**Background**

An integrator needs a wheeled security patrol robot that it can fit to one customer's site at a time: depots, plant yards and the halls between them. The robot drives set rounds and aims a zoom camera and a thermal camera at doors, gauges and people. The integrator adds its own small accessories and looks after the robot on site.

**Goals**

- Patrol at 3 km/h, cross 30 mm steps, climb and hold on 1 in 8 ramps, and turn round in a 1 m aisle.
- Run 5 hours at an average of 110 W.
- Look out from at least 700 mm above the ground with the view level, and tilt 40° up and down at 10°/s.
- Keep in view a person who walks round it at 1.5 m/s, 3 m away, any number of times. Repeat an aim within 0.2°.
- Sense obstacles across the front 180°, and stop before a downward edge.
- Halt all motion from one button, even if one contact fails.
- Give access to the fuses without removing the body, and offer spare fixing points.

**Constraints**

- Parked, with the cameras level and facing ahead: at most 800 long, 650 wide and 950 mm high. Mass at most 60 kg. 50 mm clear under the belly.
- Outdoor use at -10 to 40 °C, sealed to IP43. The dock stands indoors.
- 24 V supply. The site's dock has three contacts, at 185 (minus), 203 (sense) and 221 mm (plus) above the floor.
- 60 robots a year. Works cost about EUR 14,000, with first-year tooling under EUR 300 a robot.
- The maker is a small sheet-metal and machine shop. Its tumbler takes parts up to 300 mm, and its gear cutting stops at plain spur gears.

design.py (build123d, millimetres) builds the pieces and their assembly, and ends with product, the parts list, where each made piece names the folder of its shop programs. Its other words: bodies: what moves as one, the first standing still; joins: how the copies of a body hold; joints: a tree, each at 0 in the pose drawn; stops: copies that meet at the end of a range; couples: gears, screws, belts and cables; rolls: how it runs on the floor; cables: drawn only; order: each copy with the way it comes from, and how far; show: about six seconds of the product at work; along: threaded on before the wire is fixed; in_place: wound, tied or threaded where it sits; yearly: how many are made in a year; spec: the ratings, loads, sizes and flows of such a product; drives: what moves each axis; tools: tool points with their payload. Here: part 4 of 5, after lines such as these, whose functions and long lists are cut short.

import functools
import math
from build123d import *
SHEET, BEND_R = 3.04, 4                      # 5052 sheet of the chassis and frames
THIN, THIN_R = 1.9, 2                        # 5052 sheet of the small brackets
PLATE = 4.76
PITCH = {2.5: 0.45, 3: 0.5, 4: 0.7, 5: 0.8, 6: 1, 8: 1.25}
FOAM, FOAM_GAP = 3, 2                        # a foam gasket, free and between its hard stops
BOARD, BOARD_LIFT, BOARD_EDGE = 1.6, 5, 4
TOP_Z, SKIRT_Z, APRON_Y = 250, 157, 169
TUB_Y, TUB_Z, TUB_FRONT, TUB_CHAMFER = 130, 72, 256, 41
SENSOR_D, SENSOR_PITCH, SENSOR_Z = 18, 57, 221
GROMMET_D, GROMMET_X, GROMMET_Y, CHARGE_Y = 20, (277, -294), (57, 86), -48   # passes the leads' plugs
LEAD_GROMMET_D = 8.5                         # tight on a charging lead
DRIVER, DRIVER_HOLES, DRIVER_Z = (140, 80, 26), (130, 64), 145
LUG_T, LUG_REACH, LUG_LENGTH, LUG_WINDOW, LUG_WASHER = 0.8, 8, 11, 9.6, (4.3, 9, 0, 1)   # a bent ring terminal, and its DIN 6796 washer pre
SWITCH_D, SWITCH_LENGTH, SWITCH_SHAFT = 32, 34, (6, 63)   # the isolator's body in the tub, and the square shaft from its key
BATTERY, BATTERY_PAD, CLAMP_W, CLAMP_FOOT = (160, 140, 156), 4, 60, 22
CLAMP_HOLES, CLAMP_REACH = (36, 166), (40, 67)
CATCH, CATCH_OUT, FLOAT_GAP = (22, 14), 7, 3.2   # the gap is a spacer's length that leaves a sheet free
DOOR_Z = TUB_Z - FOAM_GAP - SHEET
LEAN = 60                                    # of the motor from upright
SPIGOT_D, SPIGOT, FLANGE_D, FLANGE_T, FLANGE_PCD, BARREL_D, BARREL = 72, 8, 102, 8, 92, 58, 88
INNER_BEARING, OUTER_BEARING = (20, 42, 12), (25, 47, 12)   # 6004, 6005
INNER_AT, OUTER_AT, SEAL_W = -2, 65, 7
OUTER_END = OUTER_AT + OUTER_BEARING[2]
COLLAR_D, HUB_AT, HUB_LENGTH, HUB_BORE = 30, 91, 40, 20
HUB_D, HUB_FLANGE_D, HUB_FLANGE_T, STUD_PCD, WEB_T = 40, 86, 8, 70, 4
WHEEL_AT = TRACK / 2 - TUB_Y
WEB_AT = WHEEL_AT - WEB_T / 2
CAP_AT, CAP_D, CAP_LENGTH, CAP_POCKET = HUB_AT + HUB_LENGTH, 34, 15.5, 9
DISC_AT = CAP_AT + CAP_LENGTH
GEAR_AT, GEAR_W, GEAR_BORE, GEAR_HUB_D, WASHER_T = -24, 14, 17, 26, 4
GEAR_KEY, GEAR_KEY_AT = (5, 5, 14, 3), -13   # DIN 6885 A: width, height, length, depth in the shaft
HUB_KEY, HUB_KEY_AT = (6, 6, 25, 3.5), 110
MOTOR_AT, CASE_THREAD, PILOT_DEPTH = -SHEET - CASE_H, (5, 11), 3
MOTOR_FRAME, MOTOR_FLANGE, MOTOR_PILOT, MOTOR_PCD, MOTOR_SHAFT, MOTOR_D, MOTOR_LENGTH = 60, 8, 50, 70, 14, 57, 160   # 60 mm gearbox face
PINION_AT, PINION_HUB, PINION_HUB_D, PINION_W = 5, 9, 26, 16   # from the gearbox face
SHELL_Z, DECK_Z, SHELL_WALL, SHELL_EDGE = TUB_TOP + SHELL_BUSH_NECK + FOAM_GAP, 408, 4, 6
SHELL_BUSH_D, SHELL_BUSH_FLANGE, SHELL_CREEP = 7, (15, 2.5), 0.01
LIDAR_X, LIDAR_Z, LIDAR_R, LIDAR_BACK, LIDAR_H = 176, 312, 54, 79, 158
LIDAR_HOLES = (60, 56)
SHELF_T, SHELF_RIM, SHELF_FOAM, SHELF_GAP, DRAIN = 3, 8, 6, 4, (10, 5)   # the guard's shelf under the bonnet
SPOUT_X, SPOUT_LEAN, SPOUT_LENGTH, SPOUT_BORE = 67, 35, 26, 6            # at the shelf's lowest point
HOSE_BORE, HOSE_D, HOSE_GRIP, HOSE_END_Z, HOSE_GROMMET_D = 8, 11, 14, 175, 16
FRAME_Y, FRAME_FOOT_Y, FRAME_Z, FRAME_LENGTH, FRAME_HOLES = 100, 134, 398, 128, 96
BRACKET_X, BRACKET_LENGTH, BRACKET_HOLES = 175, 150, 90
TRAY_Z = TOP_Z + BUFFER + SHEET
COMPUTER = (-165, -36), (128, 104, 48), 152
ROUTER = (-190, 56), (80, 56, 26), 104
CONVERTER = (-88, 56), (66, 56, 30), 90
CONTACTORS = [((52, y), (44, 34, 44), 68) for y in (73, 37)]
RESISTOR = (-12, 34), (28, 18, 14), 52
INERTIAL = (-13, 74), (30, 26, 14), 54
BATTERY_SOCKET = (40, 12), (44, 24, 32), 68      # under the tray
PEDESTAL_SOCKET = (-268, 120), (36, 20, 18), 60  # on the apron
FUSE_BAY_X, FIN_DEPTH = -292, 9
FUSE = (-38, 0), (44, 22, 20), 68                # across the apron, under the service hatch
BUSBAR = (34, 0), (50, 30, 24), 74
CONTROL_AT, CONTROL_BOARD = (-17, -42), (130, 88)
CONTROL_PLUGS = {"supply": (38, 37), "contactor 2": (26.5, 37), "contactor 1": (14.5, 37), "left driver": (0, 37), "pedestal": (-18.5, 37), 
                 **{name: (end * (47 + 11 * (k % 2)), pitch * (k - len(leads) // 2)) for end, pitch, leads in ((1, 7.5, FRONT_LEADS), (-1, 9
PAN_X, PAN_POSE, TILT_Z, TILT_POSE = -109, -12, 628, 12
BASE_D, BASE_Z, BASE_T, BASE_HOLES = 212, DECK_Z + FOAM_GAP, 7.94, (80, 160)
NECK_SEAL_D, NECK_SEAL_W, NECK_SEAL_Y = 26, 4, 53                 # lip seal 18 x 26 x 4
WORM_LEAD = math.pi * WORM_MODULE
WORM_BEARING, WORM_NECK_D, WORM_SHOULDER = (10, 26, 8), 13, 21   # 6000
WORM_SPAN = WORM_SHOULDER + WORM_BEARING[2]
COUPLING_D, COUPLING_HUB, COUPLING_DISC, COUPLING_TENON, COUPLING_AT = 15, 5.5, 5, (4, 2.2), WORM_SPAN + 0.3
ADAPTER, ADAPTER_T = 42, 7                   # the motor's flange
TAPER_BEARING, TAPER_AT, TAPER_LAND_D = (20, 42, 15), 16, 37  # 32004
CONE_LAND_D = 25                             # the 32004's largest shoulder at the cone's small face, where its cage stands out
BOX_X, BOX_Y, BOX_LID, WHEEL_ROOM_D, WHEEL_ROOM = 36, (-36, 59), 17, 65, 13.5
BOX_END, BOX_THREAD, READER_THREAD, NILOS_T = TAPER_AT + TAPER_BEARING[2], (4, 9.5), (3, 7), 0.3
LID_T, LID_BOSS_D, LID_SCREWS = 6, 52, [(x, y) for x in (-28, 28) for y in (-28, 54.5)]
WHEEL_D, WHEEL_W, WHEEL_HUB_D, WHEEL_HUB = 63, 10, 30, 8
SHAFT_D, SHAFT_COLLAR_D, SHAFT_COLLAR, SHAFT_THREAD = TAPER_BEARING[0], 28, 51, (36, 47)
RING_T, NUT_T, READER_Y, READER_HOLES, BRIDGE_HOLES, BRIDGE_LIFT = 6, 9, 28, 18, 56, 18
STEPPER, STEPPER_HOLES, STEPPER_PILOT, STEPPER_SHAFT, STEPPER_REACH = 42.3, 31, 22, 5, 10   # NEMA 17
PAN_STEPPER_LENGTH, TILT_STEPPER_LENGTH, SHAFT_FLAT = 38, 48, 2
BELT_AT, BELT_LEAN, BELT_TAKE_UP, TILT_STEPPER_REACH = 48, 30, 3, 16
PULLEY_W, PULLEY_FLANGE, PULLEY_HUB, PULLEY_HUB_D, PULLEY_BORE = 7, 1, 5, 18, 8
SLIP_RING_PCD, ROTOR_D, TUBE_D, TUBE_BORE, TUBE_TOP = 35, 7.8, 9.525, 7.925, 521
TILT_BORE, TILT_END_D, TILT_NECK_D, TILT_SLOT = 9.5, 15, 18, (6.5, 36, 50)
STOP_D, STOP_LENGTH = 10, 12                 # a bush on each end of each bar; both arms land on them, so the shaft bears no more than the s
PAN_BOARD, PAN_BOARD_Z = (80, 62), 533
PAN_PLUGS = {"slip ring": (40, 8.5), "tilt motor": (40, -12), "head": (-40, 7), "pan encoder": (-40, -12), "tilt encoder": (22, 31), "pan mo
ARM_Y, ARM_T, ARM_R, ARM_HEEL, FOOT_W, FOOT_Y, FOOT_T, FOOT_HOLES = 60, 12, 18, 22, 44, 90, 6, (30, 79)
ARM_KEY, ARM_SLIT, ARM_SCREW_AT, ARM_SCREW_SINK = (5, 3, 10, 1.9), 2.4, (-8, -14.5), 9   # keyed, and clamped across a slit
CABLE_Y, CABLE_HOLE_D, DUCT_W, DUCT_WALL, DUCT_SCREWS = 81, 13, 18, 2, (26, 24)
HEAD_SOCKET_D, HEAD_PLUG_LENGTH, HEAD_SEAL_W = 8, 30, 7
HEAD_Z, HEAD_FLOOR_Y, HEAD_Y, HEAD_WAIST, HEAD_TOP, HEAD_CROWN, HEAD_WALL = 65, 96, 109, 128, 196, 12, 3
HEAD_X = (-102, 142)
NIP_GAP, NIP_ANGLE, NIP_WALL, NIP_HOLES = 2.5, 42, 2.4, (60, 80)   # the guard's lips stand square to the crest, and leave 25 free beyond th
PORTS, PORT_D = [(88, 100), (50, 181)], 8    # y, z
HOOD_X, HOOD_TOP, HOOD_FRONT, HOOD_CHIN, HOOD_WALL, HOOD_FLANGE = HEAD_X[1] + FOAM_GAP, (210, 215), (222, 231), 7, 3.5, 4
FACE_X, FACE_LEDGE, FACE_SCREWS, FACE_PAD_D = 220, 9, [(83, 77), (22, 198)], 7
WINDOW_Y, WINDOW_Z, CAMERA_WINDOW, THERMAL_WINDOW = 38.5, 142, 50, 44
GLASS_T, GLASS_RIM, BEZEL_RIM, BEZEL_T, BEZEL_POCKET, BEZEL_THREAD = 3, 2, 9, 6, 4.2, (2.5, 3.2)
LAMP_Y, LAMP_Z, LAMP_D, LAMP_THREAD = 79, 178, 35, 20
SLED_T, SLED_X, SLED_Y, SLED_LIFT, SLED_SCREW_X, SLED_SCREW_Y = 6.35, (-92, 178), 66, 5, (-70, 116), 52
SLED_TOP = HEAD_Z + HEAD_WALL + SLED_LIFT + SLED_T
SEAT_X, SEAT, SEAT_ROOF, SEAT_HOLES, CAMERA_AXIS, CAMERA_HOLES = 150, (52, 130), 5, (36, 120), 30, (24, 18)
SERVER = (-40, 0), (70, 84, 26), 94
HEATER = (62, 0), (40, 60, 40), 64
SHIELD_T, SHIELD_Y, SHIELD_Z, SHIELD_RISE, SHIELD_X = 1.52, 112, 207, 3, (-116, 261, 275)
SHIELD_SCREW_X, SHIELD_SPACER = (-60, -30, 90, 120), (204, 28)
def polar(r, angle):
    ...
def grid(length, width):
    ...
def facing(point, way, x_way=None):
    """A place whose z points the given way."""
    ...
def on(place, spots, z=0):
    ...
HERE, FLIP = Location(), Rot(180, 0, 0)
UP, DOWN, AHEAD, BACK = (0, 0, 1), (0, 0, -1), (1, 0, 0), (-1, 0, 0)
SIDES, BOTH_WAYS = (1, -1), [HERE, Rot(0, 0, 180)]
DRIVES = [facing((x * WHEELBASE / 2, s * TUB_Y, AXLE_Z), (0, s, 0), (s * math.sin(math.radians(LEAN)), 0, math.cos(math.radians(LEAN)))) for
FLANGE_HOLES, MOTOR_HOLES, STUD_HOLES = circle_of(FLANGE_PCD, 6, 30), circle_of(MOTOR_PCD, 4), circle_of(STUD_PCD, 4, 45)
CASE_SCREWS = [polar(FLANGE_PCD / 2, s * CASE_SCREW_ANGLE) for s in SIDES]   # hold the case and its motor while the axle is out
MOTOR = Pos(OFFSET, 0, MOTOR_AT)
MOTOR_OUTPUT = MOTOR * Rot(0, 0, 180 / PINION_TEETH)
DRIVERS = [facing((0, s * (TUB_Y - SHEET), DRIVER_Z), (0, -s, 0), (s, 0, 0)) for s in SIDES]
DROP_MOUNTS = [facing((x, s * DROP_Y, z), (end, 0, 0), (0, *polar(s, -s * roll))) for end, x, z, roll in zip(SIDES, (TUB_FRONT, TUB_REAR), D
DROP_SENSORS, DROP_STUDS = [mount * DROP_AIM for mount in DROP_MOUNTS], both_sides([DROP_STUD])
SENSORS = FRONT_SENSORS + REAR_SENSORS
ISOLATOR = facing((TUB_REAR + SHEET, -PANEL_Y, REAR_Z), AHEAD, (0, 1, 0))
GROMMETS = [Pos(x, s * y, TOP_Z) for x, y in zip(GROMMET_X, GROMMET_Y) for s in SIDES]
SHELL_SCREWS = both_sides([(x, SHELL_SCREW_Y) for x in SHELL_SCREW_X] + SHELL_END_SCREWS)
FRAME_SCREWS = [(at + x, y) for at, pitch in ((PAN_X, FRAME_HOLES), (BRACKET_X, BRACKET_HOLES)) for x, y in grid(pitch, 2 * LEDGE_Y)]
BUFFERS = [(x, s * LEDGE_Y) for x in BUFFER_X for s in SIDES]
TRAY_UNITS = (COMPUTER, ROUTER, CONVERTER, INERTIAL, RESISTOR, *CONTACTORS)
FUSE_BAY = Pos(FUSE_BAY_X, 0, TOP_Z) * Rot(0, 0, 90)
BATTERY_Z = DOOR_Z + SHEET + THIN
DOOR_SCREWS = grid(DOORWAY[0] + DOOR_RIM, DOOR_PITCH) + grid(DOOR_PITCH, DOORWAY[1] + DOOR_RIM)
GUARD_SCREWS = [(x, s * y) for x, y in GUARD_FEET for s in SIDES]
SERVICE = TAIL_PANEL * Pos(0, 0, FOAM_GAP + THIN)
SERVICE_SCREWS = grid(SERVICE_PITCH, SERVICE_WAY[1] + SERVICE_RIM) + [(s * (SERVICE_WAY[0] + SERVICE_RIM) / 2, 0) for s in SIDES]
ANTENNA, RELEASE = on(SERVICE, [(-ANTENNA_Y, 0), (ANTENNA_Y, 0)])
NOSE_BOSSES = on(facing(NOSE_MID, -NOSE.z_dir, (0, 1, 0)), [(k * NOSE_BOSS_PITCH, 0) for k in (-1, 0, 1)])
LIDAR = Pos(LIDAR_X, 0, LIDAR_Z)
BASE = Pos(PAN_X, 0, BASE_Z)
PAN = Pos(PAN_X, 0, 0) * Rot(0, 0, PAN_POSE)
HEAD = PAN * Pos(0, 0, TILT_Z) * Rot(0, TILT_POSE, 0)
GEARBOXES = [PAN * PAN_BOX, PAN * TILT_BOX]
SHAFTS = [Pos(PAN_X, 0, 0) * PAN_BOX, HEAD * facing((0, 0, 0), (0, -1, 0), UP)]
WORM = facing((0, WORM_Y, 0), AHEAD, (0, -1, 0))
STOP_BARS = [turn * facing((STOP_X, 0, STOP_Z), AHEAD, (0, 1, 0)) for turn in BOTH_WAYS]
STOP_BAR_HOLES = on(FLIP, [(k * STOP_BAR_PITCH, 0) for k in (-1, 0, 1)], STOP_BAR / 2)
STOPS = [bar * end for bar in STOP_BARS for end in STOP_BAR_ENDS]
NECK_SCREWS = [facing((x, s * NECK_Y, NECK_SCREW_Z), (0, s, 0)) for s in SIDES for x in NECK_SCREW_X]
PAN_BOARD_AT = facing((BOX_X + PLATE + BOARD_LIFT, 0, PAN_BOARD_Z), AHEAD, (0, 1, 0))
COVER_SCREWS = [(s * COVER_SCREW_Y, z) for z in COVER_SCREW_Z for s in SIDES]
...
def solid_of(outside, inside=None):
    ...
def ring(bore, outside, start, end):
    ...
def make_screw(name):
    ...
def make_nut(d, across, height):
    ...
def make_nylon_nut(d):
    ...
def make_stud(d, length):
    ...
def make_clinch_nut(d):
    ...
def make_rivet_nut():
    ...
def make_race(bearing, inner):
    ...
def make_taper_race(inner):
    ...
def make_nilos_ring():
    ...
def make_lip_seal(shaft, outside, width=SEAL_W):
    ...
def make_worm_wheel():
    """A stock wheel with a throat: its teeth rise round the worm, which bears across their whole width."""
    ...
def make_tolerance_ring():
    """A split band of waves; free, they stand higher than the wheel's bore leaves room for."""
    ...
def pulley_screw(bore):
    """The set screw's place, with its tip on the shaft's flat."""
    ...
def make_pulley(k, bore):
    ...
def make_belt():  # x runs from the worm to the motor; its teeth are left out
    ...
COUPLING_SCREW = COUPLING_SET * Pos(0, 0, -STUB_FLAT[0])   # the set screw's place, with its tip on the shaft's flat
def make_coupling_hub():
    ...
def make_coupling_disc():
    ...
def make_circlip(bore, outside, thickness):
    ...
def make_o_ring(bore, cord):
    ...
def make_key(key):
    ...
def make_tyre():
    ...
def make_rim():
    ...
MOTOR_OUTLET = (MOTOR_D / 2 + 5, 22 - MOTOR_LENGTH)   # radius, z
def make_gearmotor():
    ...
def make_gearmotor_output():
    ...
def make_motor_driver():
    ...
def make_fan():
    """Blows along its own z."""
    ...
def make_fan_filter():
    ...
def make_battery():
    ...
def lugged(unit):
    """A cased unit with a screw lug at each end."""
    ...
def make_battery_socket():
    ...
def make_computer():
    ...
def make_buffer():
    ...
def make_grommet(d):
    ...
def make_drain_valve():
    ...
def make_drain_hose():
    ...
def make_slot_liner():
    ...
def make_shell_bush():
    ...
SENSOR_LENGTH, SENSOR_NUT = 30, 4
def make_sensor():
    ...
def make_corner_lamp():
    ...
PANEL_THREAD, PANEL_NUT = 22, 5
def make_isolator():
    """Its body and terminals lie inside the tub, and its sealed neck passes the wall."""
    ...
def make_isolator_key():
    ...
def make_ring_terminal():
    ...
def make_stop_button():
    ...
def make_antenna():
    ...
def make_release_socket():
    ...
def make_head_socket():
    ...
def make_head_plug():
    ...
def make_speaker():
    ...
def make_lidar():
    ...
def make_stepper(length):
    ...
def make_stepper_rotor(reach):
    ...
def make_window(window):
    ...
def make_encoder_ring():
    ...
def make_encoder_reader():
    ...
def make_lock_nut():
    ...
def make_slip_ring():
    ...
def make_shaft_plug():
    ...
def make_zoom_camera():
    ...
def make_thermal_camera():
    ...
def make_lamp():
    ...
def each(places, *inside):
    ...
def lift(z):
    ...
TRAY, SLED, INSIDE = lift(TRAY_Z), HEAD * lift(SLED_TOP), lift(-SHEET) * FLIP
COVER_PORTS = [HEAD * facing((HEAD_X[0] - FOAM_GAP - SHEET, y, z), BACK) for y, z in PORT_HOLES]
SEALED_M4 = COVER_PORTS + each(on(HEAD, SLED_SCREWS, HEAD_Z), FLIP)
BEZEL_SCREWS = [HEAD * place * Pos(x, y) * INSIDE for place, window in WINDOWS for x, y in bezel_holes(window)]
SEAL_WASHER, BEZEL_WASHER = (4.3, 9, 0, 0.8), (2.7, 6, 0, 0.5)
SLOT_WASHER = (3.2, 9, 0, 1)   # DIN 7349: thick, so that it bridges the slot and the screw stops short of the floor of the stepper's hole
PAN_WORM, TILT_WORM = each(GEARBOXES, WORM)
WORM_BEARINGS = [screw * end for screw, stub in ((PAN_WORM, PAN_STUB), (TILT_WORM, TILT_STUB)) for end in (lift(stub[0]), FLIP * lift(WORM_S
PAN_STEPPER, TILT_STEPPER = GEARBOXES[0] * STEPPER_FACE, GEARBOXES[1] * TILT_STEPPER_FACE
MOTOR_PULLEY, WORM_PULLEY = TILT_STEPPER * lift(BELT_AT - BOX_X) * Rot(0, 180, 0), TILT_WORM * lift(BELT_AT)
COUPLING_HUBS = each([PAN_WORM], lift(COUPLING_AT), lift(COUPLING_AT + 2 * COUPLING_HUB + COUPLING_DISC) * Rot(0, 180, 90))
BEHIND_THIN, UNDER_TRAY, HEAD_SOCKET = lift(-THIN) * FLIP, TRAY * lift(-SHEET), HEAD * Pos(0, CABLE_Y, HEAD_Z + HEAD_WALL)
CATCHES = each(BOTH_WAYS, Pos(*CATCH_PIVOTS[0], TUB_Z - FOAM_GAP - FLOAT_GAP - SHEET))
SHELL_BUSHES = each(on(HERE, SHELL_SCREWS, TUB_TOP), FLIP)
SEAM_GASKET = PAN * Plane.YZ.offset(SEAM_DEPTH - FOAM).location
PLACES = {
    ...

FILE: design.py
    "Motor driver": DRIVERS, "Driver stud": each(DRIVERS, *on(HERE, grid(*DRIVER_HOLES), -SHEET)), "Driver nut": each(DRIVERS, *on(HERE, grid(*DRIVER_HOLES), 3)),
    "Battery door": [lift(DOOR_Z)], "Door gasket": [lift(DOOR_Z + SHEET)], "Door screw": each(on(HERE, DOOR_SCREWS, DOOR_Z), FLIP),
    "Door catch": CATCHES, "Catch spacer": each(CATCHES, lift(SHEET)), "Catch screw": each(CATCHES, FLIP),
    "Battery tray": [lift(BATTERY_Z - THIN)], "Battery": [lift(BATTERY_Z)], "Battery clamp": each([lift(BATTERY_Z)], *BOTH_WAYS),
    "Battery pad": each(BOTH_WAYS, Pos(0, sum(CLAMP_REACH) / 2, BATTERY_Z + BATTERY[2])),
    "Clamp stud": on(HERE, grid(*CLAMP_HOLES), DOOR_Z), "Clamp nut": on(HERE, grid(*CLAMP_HOLES), BATTERY_Z + THIN),

    "Axle housing": DRIVES, "Flange O-ring": each(DRIVES, lift(FLANGE_GROOVE[2] / 2) * FLIP),
    "Housing screw": each(DRIVES, *on(HERE, FLANGE_HOLES, FLANGE_T)),
    "Inboard cup": each(DRIVES, lift(INNER_AT)), "Inboard race": each(DRIVES, lift(INNER_AT)),
    "Outboard cup": each(DRIVES, lift(OUTER_AT)), "Outboard race": each(DRIVES, lift(OUTER_AT)),
    "Shaft circlip": each(DRIVES, lift(OUTER_AT) * FLIP), "Bore circlip": each(DRIVES, lift(OUTER_END)),
    "Axle seal": each(DRIVES, lift(BARREL - SEAL_W)),
    "Axle": DRIVES, "Axle gear": DRIVES,
    "Gear key": each(DRIVES, Pos(GEAR_BORE / 2 - GEAR_KEY[3], 0, GEAR_KEY_AT)),
    "Gear washer": each(DRIVES, lift(GEAR_AT) * FLIP), "Gear screw": each(DRIVES, lift(GEAR_AT - WASHER_T) * FLIP),
    "Case screw": each(DRIVES, *on(HERE, CASE_SCREWS)),
    "Gear case": each(DRIVES, lift(MOTOR_AT)), "Gearmotor": each(DRIVES, MOTOR), "Gearmotor output": each(DRIVES, MOTOR_OUTPUT),
    "Motor screw": each(DRIVES, *on(MOTOR * FLIP, MOTOR_HOLES, MOTOR_FLANGE)),
    "Pinion": each(DRIVES, MOTOR_OUTPUT * lift(PINION_AT)),
    "Pinion screw": each(DRIVES, MOTOR_OUTPUT * lift(PINION_AT) * PINION_SET),
    "Hub": DRIVES, "Hub key": each(DRIVES, Pos(HUB_BORE / 2 - HUB_KEY[3], 0, HUB_KEY_AT)),
    "Wheel stud": each(DRIVES, *on(HERE, STUD_HOLES, WEB_AT - HUB_FLANGE_T)),
    "Wheel nut": each(DRIVES, *on(HERE, STUD_HOLES, WEB_AT + WEB_T)),
    "Axle cap": each(DRIVES, lift(CAP_AT)), "Cap screw": each(DRIVES, lift(DISC_AT - CAP_POCKET)),
    "Tyre": each(DRIVES, lift(WHEEL_AT)), "Rim": each(DRIVES, lift(WHEEL_AT)),
    "Hub disc": each(DRIVES, lift(DISC_AT)), "Disc screw": each(DRIVES, *on(HERE, DISC_HOLES, DISC_AT + DISC_FACE)),

    "Buffer": on(HERE, BUFFERS, TOP_Z), "Electronics tray": [lift(TRAY_Z - SHEET)], "Tray screw": on(TRAY, BUFFERS),
    **{name: on(TRAY, [unit[0]]) for name, unit in zip(("Computer", "Router", "Converter", "Inertial unit", "Precharge resistor"), TRAY_UNITS)},
    "Contactor": on(TRAY, [unit[0] for unit in CONTACTORS]),
    "Battery socket": [UNDER_TRAY * Pos(*BATTERY_SOCKET[0]) * FLIP],
    "Lug screw": [p for unit in TRAY_UNITS for p in on(TRAY, lug_holes(unit), 2)] + each(on(UNDER_TRAY, lug_holes(BATTERY_SOCKET), -2), FLIP),
    "Lug nut": [p * INSIDE for unit in TRAY_UNITS for p in on(TRAY, lug_holes(unit))] + on(TRAY, lug_holes(BATTERY_SOCKET)),
    "Main fuse": on(FUSE_BAY, [FUSE[0]]), "Busbar": on(FUSE_BAY, [BUSBAR[0]]), "Pedestal socket": on(HERE, [PEDESTAL_SOCKET[0]], TOP_Z), "Bay screw": each(APRON_LUGS, lift(2)),
    "Control board": on(TRAY, [CONTROL_AT], BOARD_LIFT),
    "Board spacer": on(TRAY * Pos(*CONTROL_AT), board_holes(CONTROL_BOARD)) + on(PAN * PAN_BOARD_AT, board_holes(PAN_BOARD), -BOARD_LIFT),
    "Board screw": on(TRAY * Pos(*CONTROL_AT), board_holes(CONTROL_BOARD), BOARD_LIFT + BOARD) + on(PAN * PAN_BOARD_AT, board_holes(PAN_BOARD), BOARD),
    "Deck frame": [Pos(PAN_X, 0, TOP_Z)], "Deck nut": each(on(Pos(PAN_X, 0, FRAME_Z - SHEET), grid(*BASE_HOLES)), FLIP),
    "Deck web": each(each([Pos(PAN_X, 0, TOP_Z)], *BOTH_WAYS), Plane.YZ.offset(FRAME_LENGTH / 2).location),
    "Lidar bracket": [Pos(BRACKET_X, 0, TOP_Z)], "Frame screw": on(HERE, FRAME_SCREWS, TOP_Z + SHEET),
    "Lidar": [LIDAR], "Lidar screw": on(LIDAR * FLIP, grid(*LIDAR_HOLES), SHEET),
    "Lidar guard": [LIDAR], "Guard insert": on(LIDAR * FLIP, GUARD_SCREWS), "Guard screw": on(LIDAR * FLIP, GUARD_SCREWS, SHEET),
    "Bonnet gasket": [SHELF], "Lidar gasket": [under_kerb(SHELL_WALL + SHELF_GAP - FOAM / 2) * lift(-FOAM / 2)],
    "Drain hose": [HERE], "Hose clip": [SPOUT * lift(SPOUT_LENGTH - 2) * FLIP],

    "Shell": [HERE], "Shell gasket": [lift(TOP_Z)], "Rivet nut": on(HERE, SHELL_SCREWS, SHELL_Z - FOAM_GAP), "Shell bush": SHELL_BUSHES, "Shell screw": each(SHELL_BUSHES, lift(SHELL_BUSH_FLANGE[1])),
    "Nose panel": [HERE], "Nose insert": each(NOSE_BOSSES, lift(SHELL_WALL)), "Nose washer": each(NOSE_BOSSES, lift(SHELL_WALL)), "Nose screw": each(NOSE_BOSSES, lift(SHELL_WALL + 1)),
    "Service hatch": [SERVICE * lift(-THIN)], "Hatch gasket": [SERVICE * lift(-THIN - FOAM)], "Hatch nut": each(on(SERVICE, SERVICE_SCREWS), BEHIND_THIN), "Hatch screw": on(SERVICE, SERVICE_SCREWS),
    "Stop button": [SERVICE], "Button nut": [SERVICE * BEHIND_THIN],
    "Antenna": [ANTENNA], "Antenna nut": [ANTENNA * BEHIND_THIN], "Release socket": [RELEASE], "Release nut": [RELEASE * BEHIND_THIN],

    "Base plate": [BASE], "Base gasket": [Pos(PAN_X, 0, DECK_Z)],
    "Base spacer": on(Pos(PAN_X, 0, FRAME_Z), grid(*BASE_HOLES)), "Base screw": on(BASE, grid(*BASE_HOLES), BASE_T),
    "Pan shaft": SHAFTS[:1], "Tilt shaft": SHAFTS[1:], "Shaft screw": on(BASE * FLIP, PAN_HOLES),
    "Slip ring": [BASE], "Slip ring rotor": [BASE], "Slip ring screw": on(BASE * FLIP, SLIP_RING_HOLES, 2.5),
    "Cable tube": [BASE * lift(1)], "Tube bridge": [GEARBOXES[0] * lift(-BOX_END - BRIDGE_LIFT) * FLIP],
    "Bridge spacer": on(GEARBOXES[0] * FLIP, BRIDGE_SCREWS, BOX_END), "Bridge screw": on(GEARBOXES[0] * FLIP, BRIDGE_SCREWS, BOX_END + BRIDGE_LIFT + SHEET),
    "Worm housing": GEARBOXES, "Housing lid": GEARBOXES, "Lid screw": each(GEARBOXES, *on(HERE, LID_SCREWS, BOX_LID + LID_T)),
    "Lid seal": each(GEARBOXES, lift(BOX_END)),
    "Taper cup": each(GEARBOXES, lift(TAPER_AT), FLIP * lift(TAPER_AT)), "Taper cone": each(GEARBOXES, lift(TAPER_AT), FLIP * lift(TAPER_AT)),
    "Worm wheel": SHAFTS, "Tolerance ring": SHAFTS,
    "Wheel shim": each(SHAFTS, lift(TAPER_AT) * FLIP), "Wheel spacer": each(SHAFTS, FLIP * lift(WHEEL_W / 2)),
    "Nilos ring": each(SHAFTS, FLIP * lift(BOX_END)), "Encoder ring": each(SHAFTS, FLIP * lift(BOX_END + NILOS_T)), "Encoder reader": each(GEARBOXES, lift(-BOX_END)),
    "Reader screw": each(GEARBOXES, *(Pos(x, y, -BOX_END - RING_T) * FLIP for x, y in READER_SCREWS)),
    "Lock nut": each(SHAFTS, FLIP * lift(BOX_END + NILOS_T + RING_T)),
    "Worm": [PAN_WORM], "Tilt worm": [TILT_WORM], "Worm cup": WORM_BEARINGS, "Worm race": WORM_BEARINGS,
    "Preload plug": each(GEARBOXES, WORM * FLIP * lift(WORM_SPAN)),
    "Coupling hub": COUPLING_HUBS, "Worm screw": each(COUPLING_HUBS, COUPLING_SCREW), "Coupling disc": [PAN_WORM * lift(COUPLING_AT + COUPLING_HUB)],
    "Stepper": [PAN_STEPPER], "Stepper rotor": [PAN_STEPPER * Rot(0, 0, 90)], "Tilt stepper": [TILT_STEPPER], "Tilt stepper rotor": [TILT_STEPPER],
    "Motor flange": [PAN_STEPPER], "Stepper screw": on(PAN_STEPPER, grid(STEPPER_HOLES, STEPPER_HOLES), ADAPTER_T + PLATE),
    "Slot washer": on(TILT_STEPPER, grid(STEPPER_HOLES, STEPPER_HOLES), PLATE), "Slot screw": on(TILT_STEPPER, grid(STEPPER_HOLES, STEPPER_HOLES), PLATE + SLOT_WASHER[3]),
    "Motor pulley": [MOTOR_PULLEY], "Worm pulley": [WORM_PULLEY], "Belt": [WORM_PULLEY * Rot(0, 0, 180 + BELT_LEAN)],
    "Pulley screw": [MOTOR_PULLEY * pulley_screw(STEPPER_SHAFT), WORM_PULLEY * pulley_screw(PULLEY_BORE)],
    "Stop bar": each([PAN], *STOP_BARS), "Bar screw": each(each([PAN], *STOP_BARS), *each(STOP_BAR_HOLES, lift(PLATE))),
    "Stop bush": each([PAN], *STOPS), "Stop screw": each(each([PAN], *STOPS), lift(STOP_LENGTH)),
    "Neck insert": each([PAN], *NECK_SCREWS), "Neck screw": each([PAN], *NECK_SCREWS),
    "Front plate": [PAN], "Rear plate": [PAN],
    "Plate screw": each([GEARBOXES[k] * hole for k, end in ((0, 1), (1, -1), (0, -1), (1, 1)) for hole in END_HOLES[end]], lift(PLATE)),
    "Pan tilt board": [PAN * PAN_BOARD_AT],
    "Front cover": [PAN], "Rear cover": [PAN], "Crest gasket": [SEAM_GASKET], "Flank gasket": each([SEAM_GASKET], HERE, lift(FOAM) * Rot(0, 180, 0)),
    "Neck seal": each(GEARBOXES[1:], lift(NECK_SEAL_Y), FLIP * lift(NECK_SEAL_Y)),
    "Cover screw": [PAN * facing((s * (BOX_X + PLATE + 3), y, z), (s, 0, 0)) for s in SIDES for y, z in COVER_SCREWS],

    "Left arm": [HEAD], "Right arm": [HEAD * BOTH_WAYS[1]], "Arm screw": each(each([HEAD], *BOTH_WAYS), ARM_SCREW),
    "Arm key": [SHAFTS[1] * Pos(TILT_END_D / 2 - ARM_KEY[3], 0, s * ARM_MIDDLE) for s in SIDES],
    "Shaft plug": [SHAFTS[1] * lift(TILT_END)], "Slot liner": SHAFTS[1:], "Cable bush": [SHAFTS[1] * FLIP * lift(ARM_MIDDLE)], "Cable duct": [HEAD], "Duct screw": each(each([HEAD], *DUCT_HOLES), lift(DUCT_WALL)),
    "Foot screw": each(on(HEAD, HEAD_FOOT_HOLES, HEAD_Z - FOOT_T), FLIP), "Foot nut": on(HEAD, HEAD_FOOT_HOLES, HEAD_Z + HEAD_WALL),
    "Nip guard": [HEAD], "Nip screw": each(on(HEAD, grid(*NIP_HOLES), HEAD_Z - NIP_WALL), FLIP), "Nip nut": on(HEAD, grid(*NIP_HOLES), HEAD_Z + HEAD_WALL),

    "Head socket": [HEAD_SOCKET], "Socket nut": [HEAD_SOCKET * lift(-HEAD_WALL) * FLIP], "Head plug": [HEAD_SOCKET * lift(-7) * FLIP],
    "Head body": [HEAD], "Head gasket": [HEAD * Plane.YZ.offset(x).location for x in (HEAD_X[0] - FOAM_GAP, HOOD_X - FOAM)],
    "Head cover": [HEAD * Plane.YZ.offset(HEAD_X[0] - FOAM_GAP - SHEET).location], "Hood": [HEAD],
    "Port spacer": each(COVER_PORTS, INSIDE), "Seal washer": SEALED_M4,
    "Port screw": each(COVER_PORTS, lift(SEAL_WASHER[3])) + [HEAD * facing((HOOD_X + HOOD_FLANGE, y, z), AHEAD) for y, z in PORT_HOLES],
    "Face insert": on(HEAD * FACE, FACE_HOLES, -SHEET), "Face gasket": [HEAD * FACE * lift(FACE_SEAT - FACE_X)],
    "Faceplate": [HEAD * FACE], "Face screw": on(HEAD * FACE, FACE_HOLES),
    **{kind + part: [HEAD * place * lift(z)] for kind, (place, _) in zip(("Camera", "Thermal"), WINDOWS)
       for part, z in ((" bezel", 0), (" window", BEZEL_POCKET - GLASS_T), (" O-ring", (BEZEL_POCKET - GLASS_T) / 2))},
    "Bezel washer": BEZEL_SCREWS, "Bezel screw": each(BEZEL_SCREWS, lift(BEZEL_WASHER[3])),
    "Lamp": each([HEAD], *LAMPS), "Lamp nut": each(each([HEAD], *LAMPS), INSIDE),
    "Sled": [SLED * lift(-SLED_T)], "Sled spacer": each(on(SLED, SLED_SCREWS, -SLED_T), FLIP), "Sled screw": each(SEALED_M4[4:], lift(SEAL_WASHER[3])),
    "Camera seat": [SLED * Pos(SEAT_X, 0)], "Seat screw": on(SLED * Pos(SEAT_X, 0) * FLIP, grid(*SEAT_HOLES), SLED_T),
    "Zoom camera": [HEAD * CAMERAS[0]], "Thermal camera": [HEAD * CAMERAS[1]],
    "Camera screw": each(each([HEAD], *CAMERAS), *on(FLIP, grid(*CAMERA_HOLES), SEAT_ROOF)),
    "Video server": on(SLED, [SERVER[0]]), "Heater": on(SLED, [HEATER[0]]), "Unit screw": on(SLED, lug_holes(SERVER) + lug_holes(HEATER), 2),
    "Shield spacer": [HEAD], "Sunshield": [HEAD * SHIELD],
    "Rear shield screw": on(HEAD * SHIELD, [(x, 0) for x in SHIELD_SCREW_X[:2]], SHIELD_T),
    "Front shield screw": on(HEAD * SHIELD, [(x, 0) for x in SHIELD_SCREW_X[2:]], SHIELD_T),
}
SCREWS = {
    "Bumper screw": "ISO7380 M5x10", "Skirt screw": "ISO7380 M5x10", "Skid screw": "ISO7380 M4x8", "Speaker screw": "ISO7380 M3x12", "Strip screw": "ISO4762 M4x8", "Block screw": "ISO4762 M4x12",
    "Fan screw": "ISO4762 M4x25", "Door screw": "ISO7380 M5x16", "Housing screw": "ISO4762 M5x20", "Gear screw": "ISO10642 M6x16",
    "Motor screw": "ISO4762 M5x16", "Pinion screw": "ISO4026 M4x6", "Cap screw": "ISO4762 M8x25", "Disc screw": "ISO10642 M3x10", "Tray screw": "ISO4762 M4x8",
    "Lug screw": "ISO4762 M4x8", "Board screw": "ISO4762 M3x10", "Frame screw": "ISO4762 M5x10", "Lidar screw": "ISO4762 M5x10", "Guard screw": "ISO4762 M4x10",
    "Shell screw": "ISO4762 M5x20", "Nose screw": "ISO4762 M3x5", "Base screw": "ISO10642 M6x30", "Shaft screw": "ISO10642 M4x14", "Slip ring screw": "ISO4762 M3x8",
    "Bridge screw": "ISO4762 M3x25", "Lid screw": "ISO10642 M4x14", "Reader screw": "ISO4762 M3x12", "Worm screw": "ISO4026 M3x5", "Stepper screw": "ISO10642 M3x16",
    "Plate screw": "ISO7380 M4x12", "Cover screw": "ISO4762 M3x8", "Arm screw": "ISO4762 M5x20", "Duct screw": "ISO7380 M3x8", "Foot screw": "ISO4762 M5x12",
    "Port screw": "ISO4762 M4x16", "Face screw": "ISO10642 M3x10", "Bezel screw": "ISO4762 M2.5x6", "Sled screw": "ISO7380 M4x16", "Seat screw": "ISO10642 M4x16",
    "Camera screw": "ISO4762 M3x10", "Unit screw": "ISO4762 M4x8", "Rear shield screw": "ISO7380 M4x16", "Front shield screw": "ISO7380 M4x25",
    "Air duct screw": "ISO4762 M4x25", "Catch screw": "ISO7380 M5x20", "Case screw": "ISO10642 M3x10", "Bay screw": "ISO4762 M4x8", "Hatch screw": "ISO7380 M5x16",
    "Terminal screw": "ISO4762 M4x6", "Slot screw": "ISO4762 M3x10", "Pulley screw": "ISO4026 M3x5", "Bar screw": "ISO10642 M4x14", "Stop screw": "ISO7380 M5x20",
    "Neck screw": "ISO7380 M3x4", "Nip screw": "ISO7380 M4x8",
}


def placed(name, piece=None):
    piece = piece or make_screw(SCREWS[name])
    return [place * piece for place in PLACES[name]]


if __name__ == "__main__":
    assembly = Compound(children=[
        *placed("Tub", make_tub()),  # Tub
        *placed("Left side", make_left_side()),  # Left side
        *placed("Right side", make_right_side()),  # Right side
        *placed("Apron", make_apron()),  # Apron
        *placed("Bumper", make_bumper()),  # Bumper
        *placed("Skid plate", make_skid_plate()),  # Skid plate
        *placed("Floor nut", make_rivet_nut()),  # Floor nut
        *placed("Drain valve", make_drain_valve()),  # Drain valve
        *placed("Ledge nut", make_clinch_nut(5)),  # Ledge nut
        *placed("Bumper nut", make_clinch_nut(5)),  # Bumper nut
        *placed("Bumper screw"),  # Bumper screw
        *placed("Skirt nut", make_clinch_nut(5)),  # Skirt nut
        *placed("Skirt screw"),  # Skirt screw
        *placed("Skid screw"),  # Skid screw
        *placed("Skid nut", make_clinch_nut(4)),  # Skid nut
        *placed("Apron nut", make_clinch_nut(4)),  # Apron nut
        *placed("Sensor", make_sensor()),  # Sensor
        *placed("Drop sensor", make_sensor()),  # Drop sensor
        *placed("Sensor nut", make_nut(SENSOR_D, 27, SENSOR_NUT)),  # Sensor nut
        *placed("Drop bracket", make_drop_bracket()),  # Drop bracket
        *placed("Drop stud", make_stud(4, 12)),  # Drop stud
        *placed("Drop nut", make_nylon_nut(4)),  # Drop nut
        *placed("Corner lamp", make_corner_lamp()),  # Corner lamp
        *placed("Grommet", make_grommet(GROMMET_D)),  # Grommet
        *placed("Hose grommet", make_grommet(HOSE_GROMMET_D)),  # Hose grommet
        *placed("Isolator", make_isolator()),  # Isolator
        *placed("Isolator key", make_isolator_key()),  # Isolator key
        *placed("Isolator nut", make_nut(PANEL_THREAD, 27, PANEL_NUT)),  # Isolator nut
        *placed("Speaker", make_speaker()),  # Speaker
        *placed("Speaker screw"),  # Speaker screw
        *placed("Speaker nut", make_nylon_nut(3)),  # Speaker nut
        *placed("Charging block", make_charging_block()),  # Charging block
        *placed("Charging strip", make_charging_strip()),  # Charging strip
        *placed("Strip screw"),  # Strip screw
        *placed("Ring terminal", make_ring_terminal()),  # Ring terminal
        *placed("Terminal washer", ring(*LUG_WASHER)),  # Terminal washer
        *placed("Terminal screw"),  # Terminal screw
        *placed("Block gasket", make_block_gasket()),  # Block gasket
        *placed("Lead grommet", make_grommet(LEAD_GROMMET_D)),  # Lead grommet
        *placed("Block screw"),  # Block screw
        *placed("Fan", make_fan()),  # Fan
        *placed("Fan filter", make_fan_filter()),  # Fan filter
        *placed("Fan screw"),  # Fan screw
        *placed("Air duct", make_air_duct()),  # Air duct
        *placed("Air duct screw"),  # Air duct screw
        *placed("Motor driver", make_motor_driver()),  # Motor driver
        *placed("Driver stud", make_stud(4, 12)),  # Driver stud
        *placed("Driver nut", make_nylon_nut(4)),  # Driver nut
        *placed("Battery door", make_battery_door()),  # Battery door
        *placed("Door gasket", make_door_gasket()),  # Door gasket
        *placed("Door screw"),  # Door screw
        *placed("Door catch", make_door_catch()),  # Door catch
        *placed("Catch spacer", ring(5.3, 10, 0, FLOAT_GAP)),  # Catch spacer
        *placed("Catch screw"),  # Catch screw
        *placed("Battery tray", make_battery_tray()),  # Battery tray
        *placed("Battery", make_battery()),  # Battery
        *placed("Battery pad", make_battery_pad()),  # Battery pad
        *placed("Battery clamp", make_battery_clamp()),  # Battery clamp
        *placed("Clamp stud", make_stud(5, 15)),  # Clamp stud
        *placed("Clamp nut", make_nylon_nut(5)),  # Clamp nut
        *placed("Axle housing", make_axle_housing()),  # Axle housing
        *placed("Flange O-ring", make_o_ring(FLANGE_GROOVE[0], 2)),  # Flange O-ring
        *placed("Housing screw"),  # Housing screw
        *placed("Inboard cup", make_race(INNER_BEARING, False)),  # Inboard cup
        *placed("Inboard race", make_race(INNER_BEARING, True)),  # Inboard race
        *placed("Outboard cup", make_race(OUTER_BEARING, False)),  # Outboard cup
        *placed("Outboard race", make_race(OUTER_BEARING, True)),  # Outboard race
        *placed("Shaft circlip", make_circlip(AXLE_GROOVE[0], 30, 1.2)),  # Shaft circlip
        *placed("Bore circlip", make_circlip(41.5, HOUSING_GROOVE[0], 1.75)),  # Bore circlip
        *placed("Axle seal", make_lip_seal(COLLAR_D, OUTER_BEARING[1])),  # Axle seal
        *placed("Axle", make_axle()),  # Axle
        *placed("Axle gear", make_axle_gear()),  # Axle gear
        *placed("Gear key", make_key(GEAR_KEY)),  # Gear key
        *placed("Gear washer", make_gear_washer()),  # Gear washer
        *placed("Gear screw"),  # Gear screw
        *placed("Gear case", make_gear_case()),  # Gear case
        *placed("Case screw"),  # Case screw
        *placed("Gearmotor", make_gearmotor()),  # Gearmotor
        *placed("Gearmotor output", make_gearmotor_output()),  # Gearmotor output
        *placed("Motor screw"),  # Motor screw
        *placed("Pinion", make_pinion()),  # Pinion
        *placed("Pinion screw"),  # Pinion screw
        *placed("Hub", make_hub()),  # Hub
        *placed("Hub key", make_key(HUB_KEY)),  # Hub key
        *placed("Wheel stud", make_stud(8, 25)),  # Wheel stud
        *placed("Wheel nut", make_nylon_nut(8)),  # Wheel nut
        *placed("Axle cap", make_axle_cap()),  # Axle cap
        *placed("Cap screw"),  # Cap screw
        *placed("Tyre", make_tyre()),  # Tyre
        *placed("Rim", make_rim()),  # Rim
        *placed("Hub disc", make_hub_disc()),  # Hub disc
        *placed("Disc screw"),  # Disc screw
        *placed("Buffer", make_buffer()),  # Buffer
        *placed("Electronics tray", make_electronics_tray()),  # Electronics tray
        *placed("Tray screw"),  # Tray screw
        *placed("Computer", make_computer()),  # Computer
        *placed("Router", lugged(ROUTER)),  # Router
        *placed("Converter", lugged(CONVERTER)),  # Converter
        *placed("Busbar", lugged(BUSBAR)),  # Busbar
        *placed("Contactor", lugged(CONTACTORS[0])),  # Contactor
        *placed("Precharge resistor", lugged(RESISTOR)),  # Precharge resistor
        *placed("Main fuse", lugged(FUSE)),  # Main fuse
        *placed("Inertial unit", lugged(INERTIAL)),  # Inertial unit
        *placed("Battery socket", make_battery_socket()),  # Battery socket
        *placed("Pedestal socket", lugged(PEDESTAL_SOCKET)),  # Pedestal socket
        *placed("Bay screw"),  # Bay screw
        *placed("Lug screw"),  # Lug screw
        *placed("Lug nut", make_clinch_nut(4)),  # Lug nut
        *placed("Control board", make_control_board()),  # Control board
        *placed("Board spacer", ring(3.2, 6, 0, BOARD_LIFT)),  # Board spacer
        *placed("Board screw"),  # Board screw
        *placed("Deck frame", make_deck_frame()),  # Deck frame
        *placed("Deck web", make_deck_web()),  # Deck web
        *placed("Deck nut", make_clinch_nut(6)),  # Deck nut
        *placed("Lidar bracket", make_lidar_bracket()),  # Lidar bracket
        *placed("Frame screw"),  # Frame screw
        *placed("Lidar", make_lidar()),  # Lidar
        *placed("Lidar screw"),  # Lidar screw
        *placed("Lidar guard", make_lidar_guard()),  # Lidar guard
        *placed("Guard screw"),  # Guard screw
        *placed("Guard insert", ring(4, 5, -8, 0)),  # Guard insert
        *placed("Bonnet gasket", make_bonnet_gasket()),  # Bonnet gasket
        *placed("Lidar gasket", make_lidar_gasket()),  # Lidar gasket
        *placed("Drain hose", make_drain_hose()),  # Drain hose
        *placed("Hose clip", ring(HOSE_D - 0.2, HOSE_D + 1, 0, 5)),  # Hose clip
        *placed("Shell", make_shell()),  # Shell
        *placed("Shell gasket", make_shell_gasket()),  # Shell gasket
        *placed("Rivet nut", make_rivet_nut()),  # Rivet nut
        *placed("Shell bush", make_shell_bush()),  # Shell bush
        *placed("Shell screw"),  # Shell screw
        *placed("Nose panel", make_nose_panel()),  # Nose panel
        *placed("Nose insert", ring(3, 4, -4, 0)),  # Nose insert
        *placed("Nose washer", ring(3.2, 14, 0, 1)),  # Nose washer
        *placed("Nose screw"),  # Nose screw
        *placed("Service hatch", make_service_hatch()),  # Service hatch
        *placed("Hatch gasket", make_hatch_gasket()),  # Hatch gasket
        *placed("Hatch nut", make_rivet_nut()),  # Hatch nut
        *placed("Hatch screw"),  # Hatch screw
        *placed("Stop button", make_stop_button()),  # Stop button
        *placed("Button nut", make_nut(PANEL_THREAD, 27, PANEL_NUT)),  # Button nut
        *placed("Antenna", make_antenna()),  # Antenna
        *placed("Antenna nut", make_nut(12, 17, 4)),  # Antenna nut
        *placed("Release socket", make_release_socket()),  # Release socket
        *placed("Release nut", make_nut(12, 17, 4)),  # Release nut
        *placed("Base plate", make_base_plate()),  # Base plate
        *placed("Base gasket", make_base_gasket()),  # Base gasket
        *placed("Base spacer", make_base_spacer()),  # Base spacer
        *placed("Base screw"),  # Base screw
        *placed("Pan shaft", make_pan_shaft()),  # Pan shaft
        *placed("Tilt shaft", make_tilt_shaft()),  # Tilt shaft
        *placed("Shaft screw"),  # Shaft screw
        *placed("Slip ring", make_slip_ring()),  # Slip ring
        *placed("Slip ring rotor", solid_of([(ROTOR_D / 2, -19.9), (ROTOR_D / 2, 9)])),  # Slip ring rotor
        *placed("Slip ring screw"),  # Slip ring screw
        *placed("Cable tube", make_cable_tube()),  # Cable tube
        *placed("Tube bridge", make_tube_bridge()),  # Tube bridge
        *placed("Bridge spacer", ring(3.2, 6, 0, BRIDGE_LIFT)),  # Bridge spacer
        *placed("Bridge screw"),  # Bridge screw
        *placed("Worm housing", make_worm_housing()),  # Worm housing
        *placed("Housing lid", make_housing_lid()),  # Housing lid
        *placed("Lid screw"),  # Lid screw
        *placed("Lid seal", make_lip_seal(SHAFT_COLLAR_D, TAPER_BEARING[1])),  # Lid seal
        *placed("Taper cup", make_taper_race(False)),  # Taper cup
        *placed("Taper cone", make_taper_race(True)),  # Taper cone
        *placed("Worm wheel", make_worm_wheel()),  # Worm wheel
        *placed("Tolerance ring", make_tolerance_ring()),  # Tolerance ring
        *placed("Wheel shim", ring(SHAFT_D + 0.1, CONE_LAND_D, 0, TAPER_AT - WHEEL_W / 2 - WHEEL_HUB)),  # Wheel shim
        *placed("Wheel spacer", make_wheel_spacer()),  # Wheel spacer
        *placed("Stop bar", make_stop_bar()),  # Stop bar
        *placed("Bar screw"),  # Bar screw
        *placed("Stop bush", ring(5.3, STOP_D, 0, STOP_LENGTH)),  # Stop bush
        *placed("Stop screw"),  # Stop screw
        *placed("Nilos ring", make_nilos_ring()),  # Nilos ring
        *placed("Encoder ring", make_encoder_ring()),  # Encoder ring
        *placed("Encoder reader", make_encoder_reader()),  # Encoder reader
        *placed("Reader screw"),  # Reader screw
        *placed("Lock nut", make_lock_nut()),  # Lock nut
        *placed("Worm", make_worm()),  # Worm
        *placed("Tilt worm", make_tilt_worm()),  # Tilt worm
        *placed("Worm cup", make_race(WORM_BEARING, False)),  # Worm cup
        *placed("Worm race", make_race(WORM_BEARING, True)),  # Worm race
        *placed("Worm screw"),  # Worm screw
        *placed("Preload plug", make_preload_plug()),  # Preload plug
        *placed("Coupling hub", make_coupling_hub()),  # Coupling hub
        *placed("Coupling disc", make_coupling_disc()),  # Coupling disc
        *placed("Motor flange", make_motor_flange()),  # Motor flange
        *placed("Stepper", make_stepper(PAN_STEPPER_LENGTH)),  # Stepper
        *placed("Stepper rotor", make_stepper_rotor(STEPPER_REACH)),  # Stepper rotor
        *placed("Tilt stepper", make_stepper(TILT_STEPPER_LENGTH)),  # Tilt stepper
        *placed("Tilt stepper rotor", make_stepper_rotor(TILT_STEPPER_REACH)),  # Tilt stepper rotor
        *placed("Slot washer", ring(*SLOT_WASHER)),  # Slot washer
        *placed("Slot screw"),  # Slot screw
        *placed("Motor pulley", make_pulley(0, STEPPER_SHAFT)),  # Motor pulley
        *placed("Worm pulley", make_pulley(1, PULLEY_BORE)),  # Worm pulley
        *placed("Pulley screw"),  # Pulley screw
        *placed("Belt", make_belt()),  # Belt
        *placed("Stepper screw"),  # Stepper screw
        *placed("Front plate", make_front_plate()),  # Front plate
        *placed("Rear plate", make_rear_plate()),  # Rear plate
        *placed("Plate screw"),  # Plate screw
        *placed("Pan tilt board", make_pan_tilt_board()),  # Pan tilt board
        *placed("Front cover", make_front_cover()),  # Front cover
        *placed("Rear cover", make_rear_cover()),  # Rear cover
        *placed("Crest gasket", make_crest_gasket()),  # Crest gasket
        *placed("Flank gasket", make_flank_gasket()),  # Flank gasket
        *placed("Neck seal", make_lip_seal(TILT_NECK_D, NECK_SEAL_D, NECK_SEAL_W)),  # Neck seal
        *placed("Cover screw"),  # Cover screw
        *placed("Neck insert", ring(3, 4, -4, 0)),  # Neck insert
        *placed("Neck screw"),  # Neck screw
        *placed("Left arm", make_left_arm()),  # Left arm
        *placed("Right arm", make_right_arm()),  # Right arm
        *placed("Arm screw"),  # Arm screw
        *placed("Arm key", make_key(ARM_KEY)),  # Arm key
        *placed("Shaft plug", make_shaft_plug()),  # Shaft plug
        *placed("Slot liner", make_slot_liner()),  # Slot liner
        *placed("Cable bush", ring(5, TILT_BORE + 0.3, -9, 0)),  # Cable bush
        *placed("Cable duct", make_cable_duct()),  # Cable duct
        *placed("Duct screw"),  # Duct screw
        *placed("Foot screw"),  # Foot screw
        *placed("Foot nut", make_clinch_nut(5)),  # Foot nut
        *placed("Nip guard", make_nip_guard()),  # Nip guard
        *placed("Nip screw"),  # Nip screw
        *placed("Nip nut", make_clinch_nut(4)),  # Nip nut
        *placed("Head socket", make_head_socket()),  # Head socket
        *placed("Socket nut", make_nut(HEAD_SOCKET_D, 10, 3)),  # Socket nut
        *placed("Head plug", make_head_plug()),  # Head plug
        *placed("Head body", make_head_body()),  # Head body
        *placed("Head gasket", make_head_gasket()),  # Head gasket
        *placed("Head cover", make_head_cover()),  # Head cover
        *placed("Hood", make_hood()),  # Hood
        *placed("Port screw"),  # Port screw
        *placed("Port spacer", ring(4.3, PORT_D, 0, FOAM_GAP)),  # Port spacer
        *placed("Seal washer", ring(*SEAL_WASHER)),  # Seal washer
        *placed("Face insert", ring(3, 4, -6, 0)),  # Face insert
        *placed("Face gasket", make_face_gasket()),  # Face gasket
        *placed("Faceplate", make_faceplate()),  # Faceplate
        *placed("Face screw"),  # Face screw
        *placed("Camera bezel", make_camera_bezel()),  # Camera bezel
        *placed("Camera window", make_window(CAMERA_WINDOW)),  # Camera window
        *placed("Camera O-ring", make_o_ring(CAMERA_WINDOW + 1, 1.5)),  # Camera O-ring
        *placed("Thermal bezel", make_thermal_bezel()),  # Thermal bezel
        *placed("Thermal window", make_window(THERMAL_WINDOW)),  # Thermal window
        *placed("Thermal O-ring", make_o_ring(THERMAL_WINDOW + 1, 1.5)),  # Thermal O-ring
        *placed("Bezel screw"),  # Bezel screw
        *placed("Bezel washer", ring(*BEZEL_WASHER)),  # Bezel washer
        *placed("Lamp", make_lamp()),  # Lamp
        *placed("Lamp nut", make_nut(LAMP_THREAD, 24, 4)),  # Lamp nut
        *placed("Sled", make_sled()),  # Sled
        *placed("Sled spacer", ring(4.3, 8, 0, SLED_LIFT)),  # Sled spacer
        *placed("Sled screw"),  # Sled screw
        *placed("Camera seat", make_camera_seat()),  # Camera seat
        *placed("Seat screw"),  # Seat screw
        *placed("Zoom camera", make_zoom_camera()),  # Zoom camera
        *placed("Thermal camera", make_thermal_camera()),  # Thermal camera
        *placed("Camera screw"),  # Camera screw
        *placed("Video server", lugged(SERVER)),  # Video server
        *placed("Heater", lugged(HEATER)),  # Heater
        *placed("Unit screw"),  # Unit screw
        *placed("Shield spacer", make_shield_spacer()),  # Shield spacer
        *placed("Sunshield", make_sunshield()),  # Sunshield
        *placed("Rear shield screw"),  # Rear shield screw
        *placed("Front shield screw"),  # Front shield screw
    ])


def copy(name, k=0):
    return f"{name}-{k + 1}"


def share(k, units, *names):
    """The copies of these pieces that belong to the k-th of several equal units."""
    return [copy(name, j) for name in names for per in [len(PLACES[name]) // units] for j in range(k * per, (k + 1) * per)]


def every(*names):
    return share(0, 1, *names)


def place_of(name):
    piece, _, number = name.rpartition("-")
    return PLACES[piece][int(number) - 1]


def point(place, *spot):
    return [round(v, 3) for v in (place * Pos(*spot)).position]


def way(place, direction=UP):
    return [round(v, 6) for v in (place * Pos(*direction)).position - place.position]


def put(copies, travel, direction=UP, then=None):
    """Steps that bring copies in along a direction of their own; then: the further moves of their way out."""
    steps = {}
    for name in copies:
        steps.setdefault(tuple(way(place_of(name), direction)), []).append(name)
    return [{"put": names, **({"path": [[travel * v for v in source], *then]} if then else {"from": list(source), "travel": travel})} for source, names in steps.items()]


def in_turn(names, travel, direction=UP):
    """All copies of these pieces, one piece after the other."""
    return [step for name in names for step in put(every(name), travel, direction)]


def group(name, first, *steps):
    return {"group": name, "steps": [{"put": first}, *(step for run in steps for step in run)]}


def bring(name, source, travel):
    return [{"put": ["@" + name], "from": list(source), "travel": travel}]


def pairs(first, second, join):
    return [[a, second[k * len(second) // len(first)], join] for k, a in enumerate(first)]


def thread(d, start, end, male=False, pitch=None, at=((0, 0),)):
    return [{"male": male, "d": d, "pitch": pitch or PITCH[d], "from": [x, y, start], "to": [x, y, end]} for x, y in at]


def cable(d, finish, *corners, body="frame"):
    """A cable through corners, which it rounds at 3.2 diameters; a word among them names the body that carries what follows."""
    spots, through = [], []
    for corner in corners:
        if isinstance(corner, str):
            body = corner
        else:
            spots.append((body, Vector(*corner)))
    for k, (body, here) in enumerate(spots):
        a, b = ((spots[j + 1][1] - spots[j][1]).normalized() for j in (max(k - 1, 0), min(k, len(spots) - 2)))
        reach = 3.2 * d * math.tan(math.acos(max(-1, min(1, a.dot(b)))) / 2)
        stations = [(here - a * reach, a), (here + b * reach, b)] if reach > 0.01 else [(here, a)]
        through += [[body, [round(v, 2) for v in spot], [round(v, 4) for v in heading]] for spot, heading in stations]
    return {"d": d, "finish": finish, "through": through}


def within(place, *corners):
    return [c if isinstance(c, str) else point(place, *c) for c in corners]


def terminal(unit, x=0, y=0, level=TRAY_Z):
    return unit[0][0] + x, unit[0][1] + y, level + unit[1][2]


def plug(name):
    x, y = CONTROL_PLUGS[name]
    return CONTROL_AT[0] + x, CONTROL_AT[1] + y, TRAY_Z + BOARD_LIFT + BOARD


def in_bay(unit, x=0, y=0):
    """A terminal of the fuse or the busbar; x runs to the robot's left, y to its rear."""
    return point(FUSE_BAY, *terminal(unit, x, y, 0))


def over(start, end, z):
    """Corners from one upright terminal to another, at a height."""
    return start, (*start[:2], z), (*end[:2], z), end


def edge_plug(name):
    y, z = (v - math.copysign(4, v) * (abs(v) == edge / 2) for v, edge in zip(PAN_PLUGS[name], PAN_BOARD))
    return BOX_X + PLATE + BOARD_LIFT + BOARD + 3, y, PAN_BOARD_Z + z


def round_the_plate(name):
    """Corners from between the plates, through a notch, into a plug at the side of the pan-tilt board."""
    x, y, z = edge_plug(name)
    return (x, math.copysign(56.5, y), z), (x, y, z)


def drive_steps(k):
    mine, out = lambda *names: share(k, 4, *names), way(DRIVES[k])
    inward, home = [-v for v in out], -DRIVES[k].position.X
    return [
        group(f"motor {k}", mine("Gearmotor", "Gearmotor output"), put(mine("Pinion"), 30), put(mine("Pinion screw"), 10), put(mine("Gear case"), 40), put(mine("Motor screw"), 20)),
        group(f"axle {k}", mine("Axle"), put(mine("Outboard cup", "Outboard race"), 105, DOWN), put(mine("Shaft circlip"), 90), put(mine("Inboard cup", "Inboard race"), 35, DOWN)),
        group(f"cartridge {k}", mine("Axle housing"), bring(f"axle {k}", out, 115), put(mine("Bore circlip"), 60), put(mine("Axle seal"), 55), put(mine("Flange O-ring"), 30),
              put(mine("Gear key"), 8, AHEAD), put(mine("Axle gear"), 25, DOWN), put(mine("Gear washer"), 10), put(mine("Gear screw"), 20)),
        {"put": [f"@motor {k}"], "path": [[12 * v for v in inward], [0.1 * home, 0, 0], [0, 0, 14], [0.9 * home, 0, 0], [14 * v for v in inward], OUT_OF_TUB]},
        *put(mine("Case screw"), 14), *bring(f"cartridge {k}", out, 70), *put(mine("Housing screw"), 25)]


def wheel_steps(k):
    mine = lambda *names: share(k, 4, *names)
    return [group(f"hub {k}", mine("Hub"), put(mine("Wheel stud"), 30, DOWN)), *put(mine("Hub key"), 10, AHEAD), *bring(f"hub {k}", way(DRIVES[k]), 45),
            *put(mine("Axle cap"), 10), *put(mine("Cap screw"), 30), *put(mine("Tyre", "Rim"), 80), *put(mine("Wheel nut"), 20), *put(mine("Hub disc"), 20), *put(mine("Disc screw"), 15)]


def drop_steps(k):
    mine, (outer, inner) = lambda *names: share(k, 4, *names), share(len(SENSORS) + k, len(SENSORS + DROP_SENSORS), "Sensor nut")
    return [group(f"drop sensor {k}", mine("Drop bracket"), put(mine("Drop sensor"), 35), put([outer], 10), put([inner], 30)),
            *bring(f"drop sensor {k}", way(DROP_MOUNTS[k]), 12), *put(mine("Drop nut"), 12)]


def hub_steps(k):
    return put([copy("Coupling hub", k)], 12) + put([copy("Worm screw", k)], 8)


def gearbox_steps(k, shaft, screw, on_shaft, on_worm, last):
    mine, along, axis = lambda *names: share(k, 2, *names), way(GEARBOXES[k], DOWN), GEARBOXES[k] * WORM
    bearing = lambda kind, j: [copy(kind + " cup", 2 * k + j), copy(kind + (" cone" if kind == "Taper" else " race"), 2 * k + j)]
    return [
        group(f"lid {k}", mine("Housing lid"), put(bearing("Taper", 0), 25), put(mine("Lid seal"), 10)),
        group(f"housing {k}", mine("Worm housing"), put(bearing("Taper", 1), 20)),
        group(f"worm {k}", every(screw), put(bearing("Worm", 0), 40), on_worm),
        group(f"gearbox {k}", every(shaft), on_shaft, bring(f"lid {k}", along, 115), put(mine("Wheel shim"), 90), put(mine("Tolerance ring"), 90, DOWN), put(mine("Worm wheel"), 90, DOWN),
              put(mine("Wheel spacer"), 70), bring(f"housing {k}", along, 95), put(mine("Lid screw"), 20), put(mine("Nilos ring"), 48),
              [{"put": mine("Encoder ring", "Encoder reader"), "from": along, "travel": 45}], put(mine("Reader screw"), 15), put(mine("Lock nut"), 40),
              [{"put": [f"@worm {k}"], "from": way(axis), "travel": 75, "lead": WORM_LEAD, "at": point(axis, 0, 0, 0)}], put(bearing("Worm", 1), 18), in_turn(last, 32))]


def wheel_cable(k):
    start = point(DRIVES[k] * MOTOR, *polar(MOTOR_OUTLET[0], -LEAN), MOTOR_OUTLET[1])
    x, y, z = math.copysign(46, start[0]), math.copysign(DRIVER_Y + 6, DRIVES[k].position.Y), DRIVER_TOP + 24
    return cable(7, BLACK, start, (*start[:2], z), (start[0], y, z), (x, y, z), (x, y, DRIVER_TOP))


def lead(name, hole, z, *corners):
    """From a sensor, lamp or fan along the corners, up through the apron at the hole, and at a height to its own plug on the control board."""
    end = plug(name)
    return cable(3, GREY, *corners, (*hole, SENSOR_Z + 10), (*hole, z), (LIDAR_X if hole[0] > 0 else COMPUTER[0][0], end[1], z), (*end[:2], z), end)


def in_grommet(k, dx, dy):
    return point(GROMMETS[k], dx, dy, 0)[:2]


def behind(place, depth, run=12):
    """Corners that leave the back of a panel part."""
    return point(place, 0, 0, -depth), point(place, 0, 0, -depth - run)


OUT_OF_TUB, OUT_OF_SHELL, OUT_OF_HEAD = [0, 0, 200], [[-100, 0, 0], [0, 0, -120]], [130 * v for v in way(HEAD, BACK)]
BLACK, RED, GREY, GREEN = "black rubber", "red plastic", "grey plastic", "green plastic"

DRIVER_Y, DRIVER_TOP = TUB_Y - SHEET - DRIVER[2], DRIVER_Z + DRIVER[1] / 2 + 8
FRONT_RUN, REAR_RUN, POWER_RUN, ISOLATOR_TOP = 296, 324, TOP_Z + 6, lambda y: point(ISOLATOR, y, SWITCH_D / 2, 20)
FIRST, SECOND = CONTACTORS
SOCKET_BACK, SOCKET_Y = BATTERY_SOCKET[0][0] - BATTERY_SOCKET[1][0] / 2, BATTERY_SOCKET[0][1]
SERVER_TOP = lambda x, y: terminal(SERVER, x, y, SLED_TOP)

# Rails and what they feed:
#   24 V battery -> blind-mate socket -> 40 A fuse, 6 mm2 -> key isolator -> busbar. The charging strips (+, -, sense) go through the same socket to the pack's charge port, 10 A, dead until the dock answers.
#   24 V drives, 39 A for seconds: busbar -> two contactors in series, 6 mm2 -> two dual drivers (4 mm2 and a return to the busbar, 19 A each) -> each gearmotor's phases, brake and encoder in one hybrid cable.
#   The first contactor closes half a second ahead, and charges the drivers at 1.1 A through the resistor across the second.
#   24 V control, 3.5 A, behind three of the busbar's blade fuses, each with a core of its own in the board's supply lead: busbar -> control board ->
#   5 A: the board, fans, corner lamps and the stop button's channel B; 2 A: its channel A; 2 A: the pedestal.
#   Channel A, 1.6 A behind 2 A, breaks the plus of the first contactor's coil and of the steppers' rail; channel B the minus of the second one's coil and of that rail's relay.
#   The wheel drivers' enable hangs on the steppers' rail, so they are off whenever the precharge resistor alone feeds them.
#   Either channel alone stops all six drives: the spring brakes close and the worms hold. The controller reads each channel, the steppers' rail and both mirror contacts before it starts.
#   24 V from outside, at the release socket -> control board -> both drivers' release inputs: the brakes open, and a dead robot can be pushed.
#   5 V, 1 A on the control board: six ultrasonic sensors, four drop sensors (switched for their test), each on an input of its own; 3.3 V: controller, CAN to both drivers, serial link to the computer.
#   RS-485 to the pedestal has a TVS array at the plug of each board.
#   12 V, 3.2 A of the converter's 6, behind the other 5 A fuse: computer (which feeds the speaker and the inertial unit), router with antenna, lidar.
#   Pedestal socket and slip ring: 24 V, 1.4 A; the steppers' rail, 1.5 A; their two returns on the ways between them; RS-485; Ethernet.
#   Pan-tilt board: two TMC5160 drivers, good for 3 A a phase (pan 1.2 A, tilt 2 A), two encoders; 24 V and Ethernet go on through the head's socket to the video server,
#   which feeds both cameras, both lamps and the heater. The head's lead is threaded through the tilt shaft before the covers go on; its crimped contacts then click into their plug.
#   The pedestal's 2 A fuse, at the busbar, guards the slip ring's way and the plugs; in the head's socket 24 V and its return take two ways each, and Ethernet the other four.
CABLES = [
    cable(5, RED, (SOCKET_BACK, SOCKET_Y - 7, POWER_RUN), (-40, SOCKET_Y - 7, POWER_RUN), (-150, FUSE[0][0], POWER_RUN), (FUSE_BAY_X + FUSE[1][1] / 2, FUSE[0][0], POWER_RUN)),
    cable(5, BLACK, (SOCKET_BACK, SOCKET_Y + 7, POWER_RUN), (-40, SOCKET_Y + 7, POWER_RUN), (-150, BUSBAR[0][0], POWER_RUN), (FUSE_BAY_X + BUSBAR[1][1] / 2, BUSBAR[0][0], POWER_RUN)),
    cable(5, RED, *over(in_bay(FUSE, -10), ISOLATOR_TOP(8), 290)),
    cable(5, RED, ISOLATOR_TOP(-8), (*ISOLATOR_TOP(-8)[:2], 298), (in_bay(BUSBAR, -18, 6)[0], -68, 298), (*in_bay(BUSBAR, -18, 6)[:2], 298), in_bay(BUSBAR, -18, 6)),
